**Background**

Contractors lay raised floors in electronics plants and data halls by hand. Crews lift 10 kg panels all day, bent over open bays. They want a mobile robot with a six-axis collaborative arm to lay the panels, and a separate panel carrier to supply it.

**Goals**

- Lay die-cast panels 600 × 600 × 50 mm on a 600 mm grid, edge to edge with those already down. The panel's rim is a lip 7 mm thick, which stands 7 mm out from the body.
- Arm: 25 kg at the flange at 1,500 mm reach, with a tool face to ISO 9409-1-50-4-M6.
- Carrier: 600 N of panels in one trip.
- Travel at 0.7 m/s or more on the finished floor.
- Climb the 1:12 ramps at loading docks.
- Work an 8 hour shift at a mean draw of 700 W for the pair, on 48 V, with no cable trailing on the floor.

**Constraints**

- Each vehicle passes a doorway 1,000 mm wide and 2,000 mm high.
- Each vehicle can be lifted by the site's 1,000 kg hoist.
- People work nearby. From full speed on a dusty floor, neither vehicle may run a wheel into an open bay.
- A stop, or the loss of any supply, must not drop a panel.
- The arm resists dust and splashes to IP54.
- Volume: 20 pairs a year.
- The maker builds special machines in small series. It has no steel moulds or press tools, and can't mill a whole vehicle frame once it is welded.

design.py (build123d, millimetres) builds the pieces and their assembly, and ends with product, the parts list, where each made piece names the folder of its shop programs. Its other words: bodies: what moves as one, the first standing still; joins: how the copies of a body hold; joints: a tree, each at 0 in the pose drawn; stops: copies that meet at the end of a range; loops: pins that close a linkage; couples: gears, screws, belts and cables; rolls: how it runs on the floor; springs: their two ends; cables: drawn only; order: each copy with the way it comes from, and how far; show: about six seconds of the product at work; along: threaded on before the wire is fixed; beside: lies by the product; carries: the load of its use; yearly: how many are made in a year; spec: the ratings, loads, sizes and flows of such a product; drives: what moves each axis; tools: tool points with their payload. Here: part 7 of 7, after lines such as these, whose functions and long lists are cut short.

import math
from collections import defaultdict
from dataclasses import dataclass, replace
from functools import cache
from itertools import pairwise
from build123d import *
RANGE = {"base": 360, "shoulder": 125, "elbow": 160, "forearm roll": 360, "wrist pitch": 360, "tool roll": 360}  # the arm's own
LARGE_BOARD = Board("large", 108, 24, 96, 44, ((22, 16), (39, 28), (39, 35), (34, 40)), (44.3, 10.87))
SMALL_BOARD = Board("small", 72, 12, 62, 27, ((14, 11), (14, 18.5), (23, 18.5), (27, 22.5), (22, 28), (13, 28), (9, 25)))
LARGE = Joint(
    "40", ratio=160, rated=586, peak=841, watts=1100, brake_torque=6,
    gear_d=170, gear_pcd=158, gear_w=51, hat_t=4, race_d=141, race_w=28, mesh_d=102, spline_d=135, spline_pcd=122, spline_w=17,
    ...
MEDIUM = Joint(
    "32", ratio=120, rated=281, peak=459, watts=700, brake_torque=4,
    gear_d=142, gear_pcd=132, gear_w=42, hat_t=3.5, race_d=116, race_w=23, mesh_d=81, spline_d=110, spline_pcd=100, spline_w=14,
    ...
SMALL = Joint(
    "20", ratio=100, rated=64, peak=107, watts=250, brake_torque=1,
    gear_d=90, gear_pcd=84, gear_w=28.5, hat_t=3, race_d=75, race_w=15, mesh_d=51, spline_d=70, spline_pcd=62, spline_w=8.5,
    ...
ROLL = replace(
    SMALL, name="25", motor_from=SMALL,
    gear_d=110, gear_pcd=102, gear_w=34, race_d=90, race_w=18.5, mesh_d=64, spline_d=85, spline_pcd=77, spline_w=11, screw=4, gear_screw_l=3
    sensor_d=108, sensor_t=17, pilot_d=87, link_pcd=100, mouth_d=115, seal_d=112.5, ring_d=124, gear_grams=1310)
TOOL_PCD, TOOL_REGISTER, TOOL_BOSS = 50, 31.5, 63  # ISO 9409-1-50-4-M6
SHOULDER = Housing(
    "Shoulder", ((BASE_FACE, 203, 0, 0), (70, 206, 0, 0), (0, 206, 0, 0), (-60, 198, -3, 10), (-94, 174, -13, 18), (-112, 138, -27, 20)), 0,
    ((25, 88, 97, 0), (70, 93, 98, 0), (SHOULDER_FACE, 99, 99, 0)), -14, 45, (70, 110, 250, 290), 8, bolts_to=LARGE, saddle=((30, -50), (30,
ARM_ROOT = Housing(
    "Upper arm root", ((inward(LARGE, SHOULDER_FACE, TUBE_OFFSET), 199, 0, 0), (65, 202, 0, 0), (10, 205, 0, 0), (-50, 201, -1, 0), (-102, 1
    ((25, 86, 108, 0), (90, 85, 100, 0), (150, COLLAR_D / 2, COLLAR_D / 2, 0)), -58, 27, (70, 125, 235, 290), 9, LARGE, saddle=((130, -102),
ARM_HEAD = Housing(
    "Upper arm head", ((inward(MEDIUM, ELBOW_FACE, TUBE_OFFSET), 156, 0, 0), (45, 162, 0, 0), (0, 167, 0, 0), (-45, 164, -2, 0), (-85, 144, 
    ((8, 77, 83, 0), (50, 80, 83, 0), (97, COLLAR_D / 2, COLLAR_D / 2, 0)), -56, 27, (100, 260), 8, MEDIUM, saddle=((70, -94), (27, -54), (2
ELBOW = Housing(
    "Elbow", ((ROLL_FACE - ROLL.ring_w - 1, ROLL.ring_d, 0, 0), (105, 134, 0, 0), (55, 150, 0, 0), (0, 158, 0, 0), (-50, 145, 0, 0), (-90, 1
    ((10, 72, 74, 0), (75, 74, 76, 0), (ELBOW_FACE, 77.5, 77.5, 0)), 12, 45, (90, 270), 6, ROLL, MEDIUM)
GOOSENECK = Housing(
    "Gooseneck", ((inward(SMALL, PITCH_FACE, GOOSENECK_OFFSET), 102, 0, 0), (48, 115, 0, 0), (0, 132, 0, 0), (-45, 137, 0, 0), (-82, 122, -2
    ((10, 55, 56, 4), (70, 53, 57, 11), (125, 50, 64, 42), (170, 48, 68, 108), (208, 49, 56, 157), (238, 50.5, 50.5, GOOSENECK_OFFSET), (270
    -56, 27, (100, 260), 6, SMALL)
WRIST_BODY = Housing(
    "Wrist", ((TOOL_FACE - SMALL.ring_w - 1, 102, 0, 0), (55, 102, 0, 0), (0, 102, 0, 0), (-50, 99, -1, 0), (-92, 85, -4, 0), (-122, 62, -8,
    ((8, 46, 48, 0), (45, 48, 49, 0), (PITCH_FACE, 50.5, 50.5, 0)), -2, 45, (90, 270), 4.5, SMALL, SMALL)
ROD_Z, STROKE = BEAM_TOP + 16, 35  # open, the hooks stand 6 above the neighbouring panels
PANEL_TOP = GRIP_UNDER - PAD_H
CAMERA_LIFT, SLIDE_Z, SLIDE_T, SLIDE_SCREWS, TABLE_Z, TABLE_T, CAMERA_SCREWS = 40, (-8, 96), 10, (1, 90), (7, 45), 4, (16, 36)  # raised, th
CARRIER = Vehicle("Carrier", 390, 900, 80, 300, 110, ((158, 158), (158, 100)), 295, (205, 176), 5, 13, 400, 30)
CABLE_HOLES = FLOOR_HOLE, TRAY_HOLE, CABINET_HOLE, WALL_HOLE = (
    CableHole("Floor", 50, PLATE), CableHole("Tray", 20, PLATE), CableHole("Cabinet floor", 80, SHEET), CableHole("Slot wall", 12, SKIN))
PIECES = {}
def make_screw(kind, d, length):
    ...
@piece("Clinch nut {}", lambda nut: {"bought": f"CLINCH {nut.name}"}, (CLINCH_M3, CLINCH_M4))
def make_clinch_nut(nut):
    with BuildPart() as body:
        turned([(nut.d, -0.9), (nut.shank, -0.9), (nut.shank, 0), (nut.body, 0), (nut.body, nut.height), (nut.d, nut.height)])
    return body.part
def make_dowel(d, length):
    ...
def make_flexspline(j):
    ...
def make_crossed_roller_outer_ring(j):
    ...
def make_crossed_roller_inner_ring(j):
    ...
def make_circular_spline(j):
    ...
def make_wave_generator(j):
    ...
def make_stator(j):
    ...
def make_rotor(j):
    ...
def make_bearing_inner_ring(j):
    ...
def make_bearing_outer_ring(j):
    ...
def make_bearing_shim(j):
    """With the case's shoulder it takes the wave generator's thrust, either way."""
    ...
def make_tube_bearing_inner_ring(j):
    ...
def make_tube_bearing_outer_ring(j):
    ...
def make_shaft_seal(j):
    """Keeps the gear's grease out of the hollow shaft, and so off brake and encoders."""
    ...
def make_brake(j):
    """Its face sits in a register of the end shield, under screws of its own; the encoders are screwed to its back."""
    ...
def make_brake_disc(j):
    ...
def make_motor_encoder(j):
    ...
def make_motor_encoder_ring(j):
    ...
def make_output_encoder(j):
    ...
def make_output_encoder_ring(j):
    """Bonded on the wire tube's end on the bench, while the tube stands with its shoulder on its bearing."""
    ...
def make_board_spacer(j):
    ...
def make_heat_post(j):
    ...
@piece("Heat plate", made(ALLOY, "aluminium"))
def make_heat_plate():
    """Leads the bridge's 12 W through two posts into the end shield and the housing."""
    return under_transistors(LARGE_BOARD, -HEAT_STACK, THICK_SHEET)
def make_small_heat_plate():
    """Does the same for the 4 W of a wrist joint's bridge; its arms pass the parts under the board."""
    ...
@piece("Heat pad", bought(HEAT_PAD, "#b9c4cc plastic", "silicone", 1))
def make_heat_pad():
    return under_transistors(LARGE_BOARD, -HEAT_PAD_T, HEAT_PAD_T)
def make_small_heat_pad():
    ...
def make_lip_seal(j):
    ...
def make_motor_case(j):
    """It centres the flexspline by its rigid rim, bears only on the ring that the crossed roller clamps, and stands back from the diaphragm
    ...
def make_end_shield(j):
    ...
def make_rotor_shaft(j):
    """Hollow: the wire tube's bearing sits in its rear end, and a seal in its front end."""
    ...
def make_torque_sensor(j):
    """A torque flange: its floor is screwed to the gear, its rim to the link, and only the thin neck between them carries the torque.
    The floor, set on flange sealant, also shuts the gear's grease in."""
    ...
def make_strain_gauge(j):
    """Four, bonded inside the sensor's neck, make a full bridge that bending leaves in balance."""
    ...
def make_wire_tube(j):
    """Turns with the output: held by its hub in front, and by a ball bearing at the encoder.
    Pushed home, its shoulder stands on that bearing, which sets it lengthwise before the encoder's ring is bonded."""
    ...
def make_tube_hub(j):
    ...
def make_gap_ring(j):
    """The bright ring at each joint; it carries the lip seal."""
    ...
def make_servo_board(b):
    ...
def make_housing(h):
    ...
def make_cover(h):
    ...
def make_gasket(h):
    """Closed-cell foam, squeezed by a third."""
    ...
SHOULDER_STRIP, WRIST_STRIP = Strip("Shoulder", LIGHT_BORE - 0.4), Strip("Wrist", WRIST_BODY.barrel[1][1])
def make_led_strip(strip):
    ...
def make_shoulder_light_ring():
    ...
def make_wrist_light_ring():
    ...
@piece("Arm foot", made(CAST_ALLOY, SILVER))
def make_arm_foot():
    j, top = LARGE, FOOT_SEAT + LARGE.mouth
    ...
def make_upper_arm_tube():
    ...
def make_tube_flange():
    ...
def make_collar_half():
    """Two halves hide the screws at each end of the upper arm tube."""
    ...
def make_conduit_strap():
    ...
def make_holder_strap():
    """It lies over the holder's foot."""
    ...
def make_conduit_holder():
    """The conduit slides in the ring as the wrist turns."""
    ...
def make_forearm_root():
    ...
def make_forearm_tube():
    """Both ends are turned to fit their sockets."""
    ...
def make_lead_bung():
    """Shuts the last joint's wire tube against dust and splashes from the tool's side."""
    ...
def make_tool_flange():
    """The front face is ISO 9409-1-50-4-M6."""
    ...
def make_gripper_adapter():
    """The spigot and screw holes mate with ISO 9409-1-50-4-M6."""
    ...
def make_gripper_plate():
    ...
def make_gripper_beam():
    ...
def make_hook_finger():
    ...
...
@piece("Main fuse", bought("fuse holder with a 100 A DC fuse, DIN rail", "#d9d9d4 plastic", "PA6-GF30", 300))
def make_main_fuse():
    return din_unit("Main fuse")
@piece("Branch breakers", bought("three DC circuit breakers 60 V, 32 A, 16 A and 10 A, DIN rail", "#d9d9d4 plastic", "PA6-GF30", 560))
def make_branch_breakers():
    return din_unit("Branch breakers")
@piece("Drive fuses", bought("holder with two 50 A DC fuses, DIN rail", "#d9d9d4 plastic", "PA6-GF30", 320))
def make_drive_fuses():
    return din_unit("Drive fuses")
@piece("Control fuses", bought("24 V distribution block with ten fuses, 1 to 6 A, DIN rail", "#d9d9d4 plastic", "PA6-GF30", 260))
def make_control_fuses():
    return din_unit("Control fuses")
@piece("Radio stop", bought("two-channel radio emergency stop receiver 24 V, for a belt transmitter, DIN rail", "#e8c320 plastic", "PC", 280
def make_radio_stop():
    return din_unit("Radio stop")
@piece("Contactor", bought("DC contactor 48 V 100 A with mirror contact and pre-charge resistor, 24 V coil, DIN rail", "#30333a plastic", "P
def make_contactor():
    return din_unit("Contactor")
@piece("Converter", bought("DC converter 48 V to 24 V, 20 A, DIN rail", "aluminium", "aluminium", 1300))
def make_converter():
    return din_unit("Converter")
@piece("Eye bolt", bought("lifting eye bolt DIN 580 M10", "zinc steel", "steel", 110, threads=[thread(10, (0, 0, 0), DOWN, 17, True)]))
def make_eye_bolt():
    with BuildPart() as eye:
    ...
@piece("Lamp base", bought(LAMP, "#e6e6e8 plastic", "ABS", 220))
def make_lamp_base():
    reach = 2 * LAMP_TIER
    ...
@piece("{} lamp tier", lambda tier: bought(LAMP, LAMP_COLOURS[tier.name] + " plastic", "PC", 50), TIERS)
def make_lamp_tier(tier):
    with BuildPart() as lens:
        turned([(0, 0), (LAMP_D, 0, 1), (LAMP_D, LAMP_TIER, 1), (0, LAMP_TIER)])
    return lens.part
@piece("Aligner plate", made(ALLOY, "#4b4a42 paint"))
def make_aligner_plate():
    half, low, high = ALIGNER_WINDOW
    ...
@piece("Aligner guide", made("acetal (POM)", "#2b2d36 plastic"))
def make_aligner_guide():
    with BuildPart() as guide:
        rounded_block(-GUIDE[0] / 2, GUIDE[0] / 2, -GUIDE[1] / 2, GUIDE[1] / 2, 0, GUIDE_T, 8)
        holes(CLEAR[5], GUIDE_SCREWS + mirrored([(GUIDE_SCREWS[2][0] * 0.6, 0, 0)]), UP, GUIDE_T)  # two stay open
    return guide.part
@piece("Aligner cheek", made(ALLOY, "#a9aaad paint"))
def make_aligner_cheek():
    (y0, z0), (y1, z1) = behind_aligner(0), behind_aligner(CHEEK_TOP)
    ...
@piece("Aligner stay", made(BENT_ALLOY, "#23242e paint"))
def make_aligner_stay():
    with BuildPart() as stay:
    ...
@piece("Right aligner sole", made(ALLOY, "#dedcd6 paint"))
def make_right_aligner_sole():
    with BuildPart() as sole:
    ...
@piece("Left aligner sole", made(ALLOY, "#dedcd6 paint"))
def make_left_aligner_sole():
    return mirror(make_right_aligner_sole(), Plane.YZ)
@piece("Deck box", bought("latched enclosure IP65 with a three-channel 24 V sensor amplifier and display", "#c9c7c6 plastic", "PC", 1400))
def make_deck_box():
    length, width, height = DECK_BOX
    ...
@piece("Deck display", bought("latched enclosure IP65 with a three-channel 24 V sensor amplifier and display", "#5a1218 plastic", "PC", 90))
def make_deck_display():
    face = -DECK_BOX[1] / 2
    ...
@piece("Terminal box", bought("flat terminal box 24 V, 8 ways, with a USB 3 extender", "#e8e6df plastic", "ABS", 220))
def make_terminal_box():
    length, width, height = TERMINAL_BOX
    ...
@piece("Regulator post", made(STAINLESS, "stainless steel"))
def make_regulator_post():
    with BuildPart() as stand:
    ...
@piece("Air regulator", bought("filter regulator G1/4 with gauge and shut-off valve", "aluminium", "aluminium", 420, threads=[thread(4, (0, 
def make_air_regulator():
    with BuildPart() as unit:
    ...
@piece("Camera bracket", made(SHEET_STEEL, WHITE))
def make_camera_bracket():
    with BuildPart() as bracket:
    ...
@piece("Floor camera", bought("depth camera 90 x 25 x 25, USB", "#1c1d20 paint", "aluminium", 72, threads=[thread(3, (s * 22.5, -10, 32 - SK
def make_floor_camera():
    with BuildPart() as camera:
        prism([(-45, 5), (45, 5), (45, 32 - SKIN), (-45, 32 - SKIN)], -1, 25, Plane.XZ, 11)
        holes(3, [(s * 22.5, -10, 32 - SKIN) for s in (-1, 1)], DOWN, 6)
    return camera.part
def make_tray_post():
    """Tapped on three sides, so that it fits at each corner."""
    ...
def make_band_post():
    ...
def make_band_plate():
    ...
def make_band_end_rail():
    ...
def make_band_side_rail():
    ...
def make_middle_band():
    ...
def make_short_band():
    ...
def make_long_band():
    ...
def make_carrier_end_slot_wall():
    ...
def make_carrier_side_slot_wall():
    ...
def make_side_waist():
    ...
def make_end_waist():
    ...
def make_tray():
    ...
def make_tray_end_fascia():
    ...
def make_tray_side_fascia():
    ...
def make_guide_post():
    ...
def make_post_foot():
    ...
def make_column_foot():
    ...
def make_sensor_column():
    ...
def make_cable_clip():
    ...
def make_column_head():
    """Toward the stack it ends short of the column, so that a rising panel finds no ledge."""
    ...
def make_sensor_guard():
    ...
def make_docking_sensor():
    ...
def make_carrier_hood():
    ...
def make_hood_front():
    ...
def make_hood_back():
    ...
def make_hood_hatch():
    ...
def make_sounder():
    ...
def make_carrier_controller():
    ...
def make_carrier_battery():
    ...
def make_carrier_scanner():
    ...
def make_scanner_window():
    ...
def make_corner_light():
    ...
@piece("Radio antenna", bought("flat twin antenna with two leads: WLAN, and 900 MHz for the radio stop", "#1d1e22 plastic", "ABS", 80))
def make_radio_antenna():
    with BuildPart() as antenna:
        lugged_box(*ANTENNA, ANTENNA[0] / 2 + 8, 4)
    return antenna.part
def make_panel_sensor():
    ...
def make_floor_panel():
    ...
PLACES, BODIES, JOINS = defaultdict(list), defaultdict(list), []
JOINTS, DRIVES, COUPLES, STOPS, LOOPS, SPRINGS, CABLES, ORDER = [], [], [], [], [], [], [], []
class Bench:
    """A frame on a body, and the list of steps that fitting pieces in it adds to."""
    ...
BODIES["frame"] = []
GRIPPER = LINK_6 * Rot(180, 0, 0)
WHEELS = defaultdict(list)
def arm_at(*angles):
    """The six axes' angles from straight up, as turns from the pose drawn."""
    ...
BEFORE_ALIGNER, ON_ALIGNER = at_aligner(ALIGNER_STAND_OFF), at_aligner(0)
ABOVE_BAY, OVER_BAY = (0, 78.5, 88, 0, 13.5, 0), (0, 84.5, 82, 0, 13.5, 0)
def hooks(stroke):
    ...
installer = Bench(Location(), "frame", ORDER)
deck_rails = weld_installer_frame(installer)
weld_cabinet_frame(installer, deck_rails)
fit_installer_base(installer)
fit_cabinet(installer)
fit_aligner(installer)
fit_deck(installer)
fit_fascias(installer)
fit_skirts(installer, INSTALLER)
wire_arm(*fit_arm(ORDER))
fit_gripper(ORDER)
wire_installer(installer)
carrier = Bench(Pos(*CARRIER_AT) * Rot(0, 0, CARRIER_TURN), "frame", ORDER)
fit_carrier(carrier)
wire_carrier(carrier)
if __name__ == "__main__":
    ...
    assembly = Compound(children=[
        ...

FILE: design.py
        *[place * make_servo_board(LARGE_BOARD) for place in PLACES["Servo board large"]],  # Servo board large
        *[place * make_screw("Cap", 3, 8) for place in PLACES["Cap screw M3x8, thread lock"]],  # Cap screw M3x8, thread lock
        *[place * make_screw("Cap", 3, 12) for place in PLACES["Cap screw M3x12, thread lock"]],  # Cap screw M3x12, thread lock
        *[place * make_screw("Cap", 6, 55) for place in PLACES["Cap screw M6x55, thread lock"]],  # Cap screw M6x55, thread lock
        *[place * make_torque_sensor(LARGE) for place in PLACES["Torque sensor 40"]],  # Torque sensor 40
        *[place * make_strain_gauge(LARGE) for place in PLACES["Strain gauge 40"]],  # Strain gauge 40
        *[place * make_dowel(4, 12) for place in PLACES["Dowel 4x12"]],  # Dowel 4x12
        *[place * make_screw("Cap", 6, 35) for place in PLACES["Cap screw M6x35, thread lock"]],  # Cap screw M6x35, thread lock
        *[place * make_screw("Cap", 3, 6) for place in PLACES["Cap screw M3x6, thread lock"]],  # Cap screw M3x6, thread lock
        *[place * make_gap_ring(LARGE) for place in PLACES["Gap ring 40"]],  # Gap ring 40
        *[place * make_lip_seal(LARGE) for place in PLACES["Lip seal 40"]],  # Lip seal 40
        PLACES["Shoulder housing"][0] * make_housing(SHOULDER),  # Shoulder housing-1
        *[place * make_screw("Cap", 6, 25) for place in PLACES["Cap screw M6x25, thread lock"]],  # Cap screw M6x25, thread lock
        PLACES["Upper arm root housing"][0] * make_housing(ARM_ROOT),  # Upper arm root housing-1
        PLACES["Upper arm tube"][0] * make_upper_arm_tube(),  # Upper arm tube-1
        *[place * make_tube_flange() for place in PLACES["Tube flange"]],  # Tube flange
        *[place * make_dowel(6, 14) for place in PLACES["Dowel 6x14"]],  # Dowel 6x14
        PLACES["Upper arm head housing"][0] * make_housing(ARM_HEAD),  # Upper arm head housing-1
        *[place * make_screw("Cap", 6, 16) for place in PLACES["Cap screw M6x16, thread lock"]],  # Cap screw M6x16, thread lock
        *[place * make_collar_half() for place in PLACES["Collar half"]],  # Collar half
        *[place * make_screw("Cap", 3, 10) for place in PLACES["Cap screw M3x10, thread lock"]],  # Cap screw M3x10, thread lock
        PLACES["Motor case 32"][0] * make_motor_case(MEDIUM),  # Motor case 32-1
        PLACES["Stator 32"][0] * make_stator(MEDIUM),  # Stator 32-1
        PLACES["Rotor shaft 32"][0] * make_rotor_shaft(MEDIUM),  # Rotor shaft 32-1
        PLACES["Rotor 32"][0] * make_rotor(MEDIUM),  # Rotor 32-1
        *[place * make_bearing_inner_ring(MEDIUM) for place in PLACES["Bearing inner ring 32"]],  # Bearing inner ring 32
        *[place * make_bearing_outer_ring(MEDIUM) for place in PLACES["Bearing outer ring 32"]],  # Bearing outer ring 32
        PLACES["Bearing shim 32"][0] * make_bearing_shim(MEDIUM),  # Bearing shim 32-1
        PLACES["End shield 32"][0] * make_end_shield(MEDIUM),  # End shield 32-1
        PLACES["Flexspline 32"][0] * make_flexspline(MEDIUM),  # Flexspline 32-1
        PLACES["Wave generator 32"][0] * make_wave_generator(MEDIUM),  # Wave generator 32-1
        PLACES["Crossed roller outer ring 32"][0] * make_crossed_roller_outer_ring(MEDIUM),  # Crossed roller outer ring 32-1
        PLACES["Crossed roller inner ring 32"][0] * make_crossed_roller_inner_ring(MEDIUM),  # Crossed roller inner ring 32-1
        PLACES["Circular spline 32"][0] * make_circular_spline(MEDIUM),  # Circular spline 32-1
        PLACES["Brake 32"][0] * make_brake(MEDIUM),  # Brake 32-1
        PLACES["Brake disc 32"][0] * make_brake_disc(MEDIUM),  # Brake disc 32-1
        *[place * make_screw("Cap", 3, 25) for place in PLACES["Cap screw M3x25, thread lock"]],  # Cap screw M3x25, thread lock
        PLACES["Tube bearing inner ring 32"][0] * make_tube_bearing_inner_ring(MEDIUM),  # Tube bearing inner ring 32-1
        PLACES["Tube bearing outer ring 32"][0] * make_tube_bearing_outer_ring(MEDIUM),  # Tube bearing outer ring 32-1
        PLACES["Shaft seal 32"][0] * make_shaft_seal(MEDIUM),  # Shaft seal 32-1
        PLACES["Motor encoder 32"][0] * make_motor_encoder(MEDIUM),  # Motor encoder 32-1
        PLACES["Motor encoder ring 32"][0] * make_motor_encoder_ring(MEDIUM),  # Motor encoder ring 32-1
        PLACES["Wire tube 32"][0] * make_wire_tube(MEDIUM),  # Wire tube 32-1
        PLACES["Tube hub 32"][0] * make_tube_hub(MEDIUM),  # Tube hub 32-1
        PLACES["Output encoder 32"][0] * make_output_encoder(MEDIUM),  # Output encoder 32-1
        PLACES["Output encoder ring 32"][0] * make_output_encoder_ring(MEDIUM),  # Output encoder ring 32-1
        *[place * make_board_spacer(MEDIUM) for place in PLACES["Board spacer 32"]],  # Board spacer 32
        *[place * make_heat_post(MEDIUM) for place in PLACES["Heat post 32"]],  # Heat post 32
        *[place * make_screw("Cap", 5, 45) for place in PLACES["Cap screw M5x45, thread lock"]],  # Cap screw M5x45, thread lock
        PLACES["Torque sensor 32"][0] * make_torque_sensor(MEDIUM),  # Torque sensor 32-1
        *[place * make_strain_gauge(MEDIUM) for place in PLACES["Strain gauge 32"]],  # Strain gauge 32
        *[place * make_screw("Cap", 5, 30) for place in PLACES["Cap screw M5x30, thread lock"]],  # Cap screw M5x30, thread lock
        PLACES["Gap ring 32"][0] * make_gap_ring(MEDIUM),  # Gap ring 32-1
        PLACES["Lip seal 32"][0] * make_lip_seal(MEDIUM),  # Lip seal 32-1
        PLACES["Elbow housing"][0] * make_housing(ELBOW),  # Elbow housing-1
        *[place * make_screw("Cap", 5, 20) for place in PLACES["Cap screw M5x20, thread lock"]],  # Cap screw M5x20, thread lock
        PLACES["Motor case 25"][0] * make_motor_case(ROLL),  # Motor case 25-1
        *[place * make_stator(SMALL) for place in PLACES["Stator 20"]],  # Stator 20
        PLACES["Rotor shaft 25"][0] * make_rotor_shaft(ROLL),  # Rotor shaft 25-1
        *[place * make_rotor(SMALL) for place in PLACES["Rotor 20"]],  # Rotor 20
        *[place * make_bearing_inner_ring(SMALL) for place in PLACES["Bearing inner ring 20"]],  # Bearing inner ring 20
        *[place * make_bearing_outer_ring(SMALL) for place in PLACES["Bearing outer ring 20"]],  # Bearing outer ring 20
        *[place * make_bearing_shim(SMALL) for place in PLACES["Bearing shim 20"]],  # Bearing shim 20
        *[place * make_end_shield(SMALL) for place in PLACES["End shield 20"]],  # End shield 20
        *[place * make_screw("Cap", 3, 16) for place in PLACES["Cap screw M3x16, thread lock"]],  # Cap screw M3x16, thread lock
        PLACES["Flexspline 25"][0] * make_flexspline(ROLL),  # Flexspline 25-1
        PLACES["Wave generator 25"][0] * make_wave_generator(ROLL),  # Wave generator 25-1
        PLACES["Crossed roller outer ring 25"][0] * make_crossed_roller_outer_ring(ROLL),  # Crossed roller outer ring 25-1
        PLACES["Crossed roller inner ring 25"][0] * make_crossed_roller_inner_ring(ROLL),  # Crossed roller inner ring 25-1
        PLACES["Circular spline 25"][0] * make_circular_spline(ROLL),  # Circular spline 25-1
        *[place * make_brake(SMALL) for place in PLACES["Brake 20"]],  # Brake 20
        *[place * make_brake_disc(SMALL) for place in PLACES["Brake disc 20"]],  # Brake disc 20
        *[place * make_tube_bearing_inner_ring(SMALL) for place in PLACES["Tube bearing inner ring 20"]],  # Tube bearing inner ring 20
        *[place * make_tube_bearing_outer_ring(SMALL) for place in PLACES["Tube bearing outer ring 20"]],  # Tube bearing outer ring 20
        *[place * make_shaft_seal(SMALL) for place in PLACES["Shaft seal 20"]],  # Shaft seal 20
        *[place * make_motor_encoder(SMALL) for place in PLACES["Motor encoder 20"]],  # Motor encoder 20
        *[place * make_motor_encoder_ring(SMALL) for place in PLACES["Motor encoder ring 20"]],  # Motor encoder ring 20
        PLACES["Wire tube 25"][0] * make_wire_tube(ROLL),  # Wire tube 25-1
        *[place * make_tube_hub(SMALL) for place in PLACES["Tube hub 20"]],  # Tube hub 20
        *[place * make_output_encoder(SMALL) for place in PLACES["Output encoder 20"]],  # Output encoder 20
        *[place * make_output_encoder_ring(SMALL) for place in PLACES["Output encoder ring 20"]],  # Output encoder ring 20
        *[place * make_board_spacer(SMALL) for place in PLACES["Board spacer 20"]],  # Board spacer 20
        *[place * make_heat_post(SMALL) for place in PLACES["Heat post 20"]],  # Heat post 20
        *[place * make_small_heat_plate() for place in PLACES["Small heat plate"]],  # Small heat plate
        *[place * make_small_heat_pad() for place in PLACES["Small heat pad"]],  # Small heat pad
        *[place * make_servo_board(SMALL_BOARD) for place in PLACES["Servo board small"]],  # Servo board small
        *[place * make_screw("Cap", 4, 35) for place in PLACES["Cap screw M4x35, thread lock"]],  # Cap screw M4x35, thread lock
        PLACES["Torque sensor 25"][0] * make_torque_sensor(ROLL),  # Torque sensor 25-1
        *[place * make_strain_gauge(ROLL) for place in PLACES["Strain gauge 25"]],  # Strain gauge 25
        PLACES["Gap ring 25"][0] * make_gap_ring(ROLL),  # Gap ring 25-1
        PLACES["Lip seal 25"][0] * make_lip_seal(ROLL),  # Lip seal 25-1
        PLACES["Forearm root"][0] * make_forearm_root(),  # Forearm root-1
        PLACES["Forearm tube"][0] * make_forearm_tube(),  # Forearm tube-1
        PLACES["Gooseneck housing"][0] * make_housing(GOOSENECK),  # Gooseneck housing-1
        *[place * make_screw("Sunk", 5, 12) for place in PLACES["Sunk screw M5x12, thread lock"]],  # Sunk screw M5x12, thread lock
        *[place * make_screw("Sunk", 4, 12) for place in PLACES["Sunk screw M4x12, thread lock"]],  # Sunk screw M4x12, thread lock
        *[place * make_motor_case(SMALL) for place in PLACES["Motor case 20"]],  # Motor case 20
        *[place * make_rotor_shaft(SMALL) for place in PLACES["Rotor shaft 20"]],  # Rotor shaft 20
        *[place * make_flexspline(SMALL) for place in PLACES["Flexspline 20"]],  # Flexspline 20
        *[place * make_wave_generator(SMALL) for place in PLACES["Wave generator 20"]],  # Wave generator 20
        *[place * make_crossed_roller_outer_ring(SMALL) for place in PLACES["Crossed roller outer ring 20"]],  # Crossed roller outer ring 20
        *[place * make_crossed_roller_inner_ring(SMALL) for place in PLACES["Crossed roller inner ring 20"]],  # Crossed roller inner ring 20
        *[place * make_circular_spline(SMALL) for place in PLACES["Circular spline 20"]],  # Circular spline 20
        *[place * make_wire_tube(SMALL) for place in PLACES["Wire tube 20"]],  # Wire tube 20
        *[place * make_torque_sensor(SMALL) for place in PLACES["Torque sensor 20"]],  # Torque sensor 20
        *[place * make_strain_gauge(SMALL) for place in PLACES["Strain gauge 20"]],  # Strain gauge 20
        *[place * make_gap_ring(SMALL) for place in PLACES["Gap ring 20"]],  # Gap ring 20
        *[place * make_lip_seal(SMALL) for place in PLACES["Lip seal 20"]],  # Lip seal 20
        PLACES["Wrist housing"][0] * make_housing(WRIST_BODY),  # Wrist housing-1
        PLACES["Wrist LED strip"][0] * make_led_strip(WRIST_STRIP),  # Wrist LED strip-1
        PLACES["Wrist light ring"][0] * make_wrist_light_ring(),  # Wrist light ring-1
        PLACES["Lead bung"][0] * make_lead_bung(),  # Lead bung-1
        PLACES["Tool flange"][0] * make_tool_flange(),  # Tool flange-1
        PLACES["Shoulder gasket"][0] * make_gasket(SHOULDER),  # Shoulder gasket-1
        PLACES["Shoulder cover"][0] * make_cover(SHOULDER),  # Shoulder cover-1
        PLACES["Upper arm root gasket"][0] * make_gasket(ARM_ROOT),  # Upper arm root gasket-1
        PLACES["Upper arm root cover"][0] * make_cover(ARM_ROOT),  # Upper arm root cover-1
        PLACES["Upper arm head gasket"][0] * make_gasket(ARM_HEAD),  # Upper arm head gasket-1
        PLACES["Upper arm head cover"][0] * make_cover(ARM_HEAD),  # Upper arm head cover-1
        PLACES["Elbow gasket"][0] * make_gasket(ELBOW),  # Elbow gasket-1
        PLACES["Elbow cover"][0] * make_cover(ELBOW),  # Elbow cover-1
        PLACES["Gooseneck gasket"][0] * make_gasket(GOOSENECK),  # Gooseneck gasket-1
        PLACES["Gooseneck cover"][0] * make_cover(GOOSENECK),  # Gooseneck cover-1
        PLACES["Wrist gasket"][0] * make_gasket(WRIST_BODY),  # Wrist gasket-1
        PLACES["Wrist cover"][0] * make_cover(WRIST_BODY),  # Wrist cover-1
        PLACES["Shoulder LED strip"][0] * make_led_strip(SHOULDER_STRIP),  # Shoulder LED strip-1
        PLACES["Shoulder light ring"][0] * make_shoulder_light_ring(),  # Shoulder light ring-1
        *[place * make_conduit_strap() for place in PLACES["Conduit strap"]],  # Conduit strap
        PLACES["Conduit holder"][0] * make_conduit_holder(),  # Conduit holder-1
        PLACES["Holder strap"][0] * make_holder_strap(),  # Holder strap-1
        PLACES["Gripper adapter"][0] * make_gripper_adapter(),  # Gripper adapter-1
        PLACES["Dowel 6x12"][0] * make_dowel(6, 12),  # Dowel 6x12-1
        PLACES["Gripper plate"][0] * make_gripper_plate(),  # Gripper plate-1
        *[place * make_gripper_beam() for place in PLACES["Gripper beam"]],  # Gripper beam
        *[place * make_cylinder_bracket() for place in PLACES["Cylinder bracket"]],  # Cylinder bracket
        *[place * make_hook_cylinder() for place in PLACES["Hook cylinder"]],  # Hook cylinder
        *[place * make_hook_piston() for place in PLACES["Hook piston"]],  # Hook piston
        *[place * make_nose_nut() for place in PLACES["Nose nut"]],  # Nose nut
        *[place * make_rod_clevis() for place in PLACES["Rod clevis"]],  # Rod clevis
        *[place * make_hook_finger() for place in PLACES["Hook finger"]],  # Hook finger
        *[place * make_grooved_pin(PIVOT_PIN) for place in PLACES["Hook pin"]],  # Hook pin
        *[place * make_pin_clip() for place in PLACES["Pin clip"]],  # Pin clip
        *[place * make_grooved_pin(ROD_PIN) for place in PLACES["Clevis pin"]],  # Clevis pin
        *[place * make_suction_cup() for place in PLACES["Suction cup"]],  # Suction cup
        *[place * make_cup_nut() for place in PLACES["Cup nut"]],  # Cup nut
        *[place * make_contact_pad() for place in PLACES["Contact pad"]],  # Contact pad
        *[place * make_screw("Cap", 4, 20) for place in PLACES["Cap screw M4x20, thread lock"]],  # Cap screw M4x20, thread lock
        PLACES["Junction box"][0] * make_junction_box(),  # Junction box-1
        *[place * make_screw("Cap", 4, 10) for place in PLACES["Cap screw M4x10"]],  # Cap screw M4x10
        PLACES["Valve block"][0] * make_valve_block(),  # Valve block-1
        PLACES["Vacuum reservoir"][0] * make_vacuum_reservoir(),  # Vacuum reservoir-1
        *[place * make_screw("Cap", 4, 10) for place in PLACES["Cap screw M4x10, thread lock"]],  # Cap screw M4x10, thread lock
        *[place * make_outrigger_spacer() for place in PLACES["Outrigger spacer"]],  # Outrigger spacer
        PLACES["Outrigger"][0] * make_outrigger(),  # Outrigger-1
        *[place * make_screw("Cap", 5, 25) for place in PLACES["Cap screw M5x25, thread lock"]],  # Cap screw M5x25, thread lock
        PLACES["Camera post"][0] * make_camera_post(),  # Camera post-1
        PLACES["Camera slide"][0] * make_camera_slide(),  # Camera slide-1
        PLACES["Camera table"][0] * make_camera_table(),  # Camera table-1
        *[place * make_screw("Cap", 4, 25) for place in PLACES["Cap screw M4x25, thread lock"]],  # Cap screw M4x25, thread lock
        PLACES["Seat camera"][0] * make_seat_camera(),  # Seat camera-1
        PLACES["Conduit stand"][0] * make_conduit_stand(),  # Conduit stand-1
        PLACES["Conduit clamp"][0] * make_conduit_clamp(),  # Conduit clamp-1
        *[place * make_screw("Cap", 5, 16) for place in PLACES["Cap screw M5x16, thread lock"]],  # Cap screw M5x16, thread lock
        PLACES["Carrier floor plate"][0] * make_floor_plate(CARRIER),  # Carrier floor plate-1
        *[place * make_end_rail(CARRIER) for place in PLACES["Carrier end rail"]],  # Carrier end rail
        *[place * make_side_rail(CARRIER) for place in PLACES["Carrier side rail"]],  # Carrier side rail
        *[place * make_end_bumper_bar(CARRIER) for place in PLACES["Carrier end bumper bar"]],  # Carrier end bumper bar
        *[place * make_side_bumper_bar(CARRIER) for place in PLACES["Carrier side bumper bar"]],  # Carrier side bumper bar
        *[place * make_tray_post() for place in PLACES["Tray post"]],  # Tray post
        *[place * make_band_post() for place in PLACES["Band post"]],  # Band post
        PLACES["Band plate"][0] * make_band_plate(),  # Band plate-1
        *[place * make_band_end_rail() for place in PLACES["Band end rail"]],  # Band end rail
        *[place * make_band_side_rail() for place in PLACES["Band side rail"]],  # Band side rail
        PLACES["Tray"][0] * make_tray(),  # Tray-1
        *[place * make_wheel_motor(CARRIER) for place in PLACES["Carrier wheel motor"]],  # Carrier wheel motor
        *[place * make_wheel_flange(CARRIER) for place in PLACES["Carrier wheel flange"]],  # Carrier wheel flange
        *[place * make_spring(CARRIER) for place in PLACES["Carrier spring"]],  # Carrier spring
        PLACES["Carrier battery"][0] * make_carrier_battery(),  # Carrier battery-1
        *[place * make_carrier_side_slot_wall() for place in PLACES["Carrier side slot wall"]],  # Carrier side slot wall
        *[place * make_side_waist() for place in PLACES["Side waist"]],  # Side waist
        *[place * make_carrier_end_slot_wall() for place in PLACES["Carrier end slot wall"]],  # Carrier end slot wall
        *[place * make_end_waist() for place in PLACES["End waist"]],  # End waist
        *[place * make_corner_light() for place in PLACES["Corner light"]],  # Corner light
        *[place * make_carrier_scanner() for place in PLACES["Carrier scanner"]],  # Carrier scanner
        *[place * make_scanner_window() for place in PLACES["Scanner window"]],  # Scanner window
        *[place * make_screw("Sunk", 4, 10) for place in PLACES["Sunk screw M4x10, thread lock"]],  # Sunk screw M4x10, thread lock
        *[place * make_middle_band() for place in PLACES["Middle band"]],  # Middle band
        *[place * make_short_band() for place in PLACES["Short band"]],  # Short band
        *[place * make_long_band() for place in PLACES["Long band"]],  # Long band
        *[place * make_tray_end_fascia() for place in PLACES["Tray end fascia"]],  # Tray end fascia
        *[place * make_tray_side_fascia() for place in PLACES["Tray side fascia"]],  # Tray side fascia
        *[place * make_end_skirt(CARRIER) for place in PLACES["Carrier end skirt"]],  # Carrier end skirt
        *[place * make_side_skirt(CARRIER) for place in PLACES["Carrier side skirt"]],  # Carrier side skirt
        *[place * make_bumper_switch(CARRIER) for place in PLACES["Carrier bumper switch"]],  # Carrier bumper switch
        *[place * make_end_bumper(CARRIER) for place in PLACES["Carrier end bumper"]],  # Carrier end bumper
        *[place * make_corner_bumper(CARRIER) for place in PLACES["Carrier corner bumper"]],  # Carrier corner bumper
        *[place * make_side_bumper(CARRIER) for place in PLACES["Carrier side bumper"]],  # Carrier side bumper
        PLACES["Carrier controller"][0] * make_carrier_controller(),  # Carrier controller-1
        PLACES["Panel sensor"][0] * make_panel_sensor(),  # Panel sensor-1
        PLACES["Carrier hood"][0] * make_carrier_hood(),  # Carrier hood-1
        PLACES["Hood front"][0] * make_hood_front(),  # Hood front-1
        PLACES["Hood back"][0] * make_hood_back(),  # Hood back-1
        PLACES["Sounder"][0] * make_sounder(),  # Sounder-1
        PLACES["Tray grommet"][0] * make_cable_grommet(TRAY_HOLE),  # Tray grommet-1
        PLACES["Hood hatch"][0] * make_hood_hatch(),  # Hood hatch-1
        *[place * make_post_foot() for place in PLACES["Post foot"]],  # Post foot
        *[place * make_guide_post() for place in PLACES["Guide post"]],  # Guide post
        *[place * make_screw("Sunk", 8, 20) for place in PLACES["Sunk screw M8x20, thread lock"]],  # Sunk screw M8x20, thread lock
        PLACES["Column foot"][0] * make_column_foot(),  # Column foot-1
        PLACES["Sensor column"][0] * make_sensor_column(),  # Sensor column-1
        PLACES["Column head"][0] * make_column_head(),  # Column head-1
        *[place * make_cable_clip() for place in PLACES["Cable clip"]],  # Cable clip
        PLACES["Sensor guard"][0] * make_sensor_guard(),  # Sensor guard-1
        PLACES["Docking sensor"][0] * make_docking_sensor(),  # Docking sensor-1
        *[place * make_screw("Cap", 4, 12) for place in PLACES["Cap screw M4x12"]],  # Cap screw M4x12
        *[place * make_floor_panel() for place in PLACES["Floor panel"]],  # Floor panel
    ])

product = {
    "name": "Raised-floor panel laying robot: mobile base with a six-axis collaborative arm, and its panel carrier",
    "yearly": 20,

    "pieces": PIECES,
    "bodies": dict(BODIES),
    "joins": JOINS,
    "joints": JOINTS,
    "drives": DRIVES,
    "couples": COUPLES,
    "stops": STOPS,
    "loops": LOOPS,
    "springs": SPRINGS,
    # Installer, 48 V: two 60 Ah batteries, isolator and 100 A fuse (14 mm cables). Then two contactors in series, which pre-charge before they close, and a 50 A fuse each
    #   (12 mm) to the arm controller and to the wheel driver (2 x 40 A peak; motor, encoder and brake in one 8 mm cable each). Ahead of the contactors, each on its
    #   breaker: charging socket (32 A), converter (16 A) and compressor (6 A on 10 A).
    # Arm, 48 V, CAN and two torque-off lines: one bus cable through five wire tubes, plugged from servo board to servo board: FEP power cores of 6, 4 and 1.5 mm2 (10, 8.5 and 6.5 mm over the jacket),
    #   the last behind a 20 A in-line fuse at the elbow's board. The planner keeps the bus to 40 A (60 A for 2 s) and the wrist to 16 A; the motors draw by their power, not their torque.
    #   Each board drives its motor (orange lead), pulses its brake down to 24 V, and reads both encoders and the strain gauge bridge (grey leads):
    #     size 40: 0.165 N m/A x 161 x 75 %: 586 N m at 30 A, 841 at 42 A      size 32: 0.2 N m/A x 121 x 75 %: 281 N m at 16 A, 459 at 26 A      large board: 30 A, 45 A for 2 s
    #     sizes 20 and 25: 0.14 N m/A x 101 x 70 %: 64 N m at 6.5 A, 107 at 11 A      small board: 7 A, 12 A for 2 s
    #   Two contacts of the safety controller put 48 V on the torque-off lines, by way of the arm controller. Each line turns on one of two transistors in series that feed a board's gate drivers and its brake's.
    #   The bus ends at the tool roll's board, where a plug in the free bus socket closes CAN with 120 ohms (pins 3 and 6), as the arm controller does at the other end.
    #   The shoulder's LED strip hangs on the arm controller's lamp outputs.
    # 24 V, 20 A from the converter, through the control fuses, and on with the contactors open: safety controller, radio stop, PLC, router, vision computer, the logic of
    #   arm controller and wheel driver, fans, and through the conduit the seat camera and the gripper's junction box, which serves the valves, the vacuum switch, the reed switches
    #   of hooks and camera slide, and the wrist's LED strip. Scanners, edge sensors and bumper switches hang on the safety controller, the lamps on the PLC.
    # Data: Ethernet from the router (antenna on the tower) to PLC, arm controller and vision computer; CAN from the PLC to wheel driver and junction box. The seat camera
    #   (through the conduit) and the floor camera (through the terminal box's extender) go to the vision computer.
    # Stop circuit: both stop buttons and the radio stop (on the antenna's second lead) make the safety controller brake all drives and then drop both contactors,
    #   each on a lead of its own for coil and mirror contact, until the reset button is pressed.
    #   The four scanners, eight edge sensors and two bumper switches only brake to a stop and hold safe torque off, with power on; the vehicle may still drive away from an edge.
    #   The key switch, held one way, bridges them at creep speed; held the other way it closes the contactors and lets the controller free one brake at a time, against the shorted motor.
    #   Without power the brakes close by their springs, and without air the rod clamps hold the hooks. Valves, ejector and compressor work on through every stop, so the cups keep their panel.
    # Air, 6 bar: compressor, regulator, conduit, valve block. Hooks, rod clamps, camera slide, vacuum and blow-off each have their valve, and each hose its own outlet.
    # Carrier, 48 V: one 30 Ah battery through its isolator to its controller (fuses, contactor, safety relay, 24 V), which feeds wheel driver, scanners, lamps,
    #   sounder and sensors, and takes both antenna leads, bumper switches, stop button, reset button, key switch and charging socket; they work as the installer's do.
    # Plugs, the in-line fuse and cable ties are not drawn, and leads that share a way are drawn as one
    "cables": CABLES,
    "order": ORDER,
    "beside": ["Carrier floor plate-1"],
    "rolls": {"along": [0, -1, 0], "wheels": WHEELS["Installer"]},
    "tools": [{"on": "Gripper plate-1", "at": Bench(GRIPPER, "tool", []).point((0, 0, PANEL_TOP)), "payload_kg": 10}],  # one panel; the arm's 25 kg at its flange include the 8 kg gripper
    "carries": [{"on": ["Tray-1"], "newtons": 600}],
    "spec": {
        "grams": 900000,
        "volts": 48,
        "watts": 700,
        "run_hours": 8,
        "mates": [["Tool flange-1", f"PCD {TOOL_PCD}"]],
    },
    # A panel is taken from the aligner and laid ahead: the camera looks at the bay and is raised, the hooks open, and the cups alone take the panel down.
    # The hooks still open about 108 mm above the seat here; they must stay shut until the panel is 20 mm above it.
    "show": [
        {"move": {"roll": 400, **arm_at(*BEFORE_ALIGNER), **hooks(STROKE), "camera lift": CAMERA_LIFT}, "seconds": 2.8},
        {"move": arm_at(*ON_ALIGNER), "seconds": 0.9},
        {"move": hooks(0), "seconds": 0.4},
        {"move": arm_at(*BEFORE_ALIGNER), "seconds": 0.9},
        {"move": {**arm_at(0, 45, 100, 25, 35, 0), "camera lift": 0}, "seconds": 2.8},
        {"move": arm_at(*ABOVE_BAY), "seconds": 1},
        {"move": {**hooks(STROKE), "camera lift": CAMERA_LIFT}, "seconds": 0.4},
        {"move": arm_at(*OVER_BAY), "seconds": 0.4},
        {"move": {"roll": 0, **dict.fromkeys(RANGE, 0), **hooks(0), "camera lift": 0}, "seconds": 2},
    ],
}
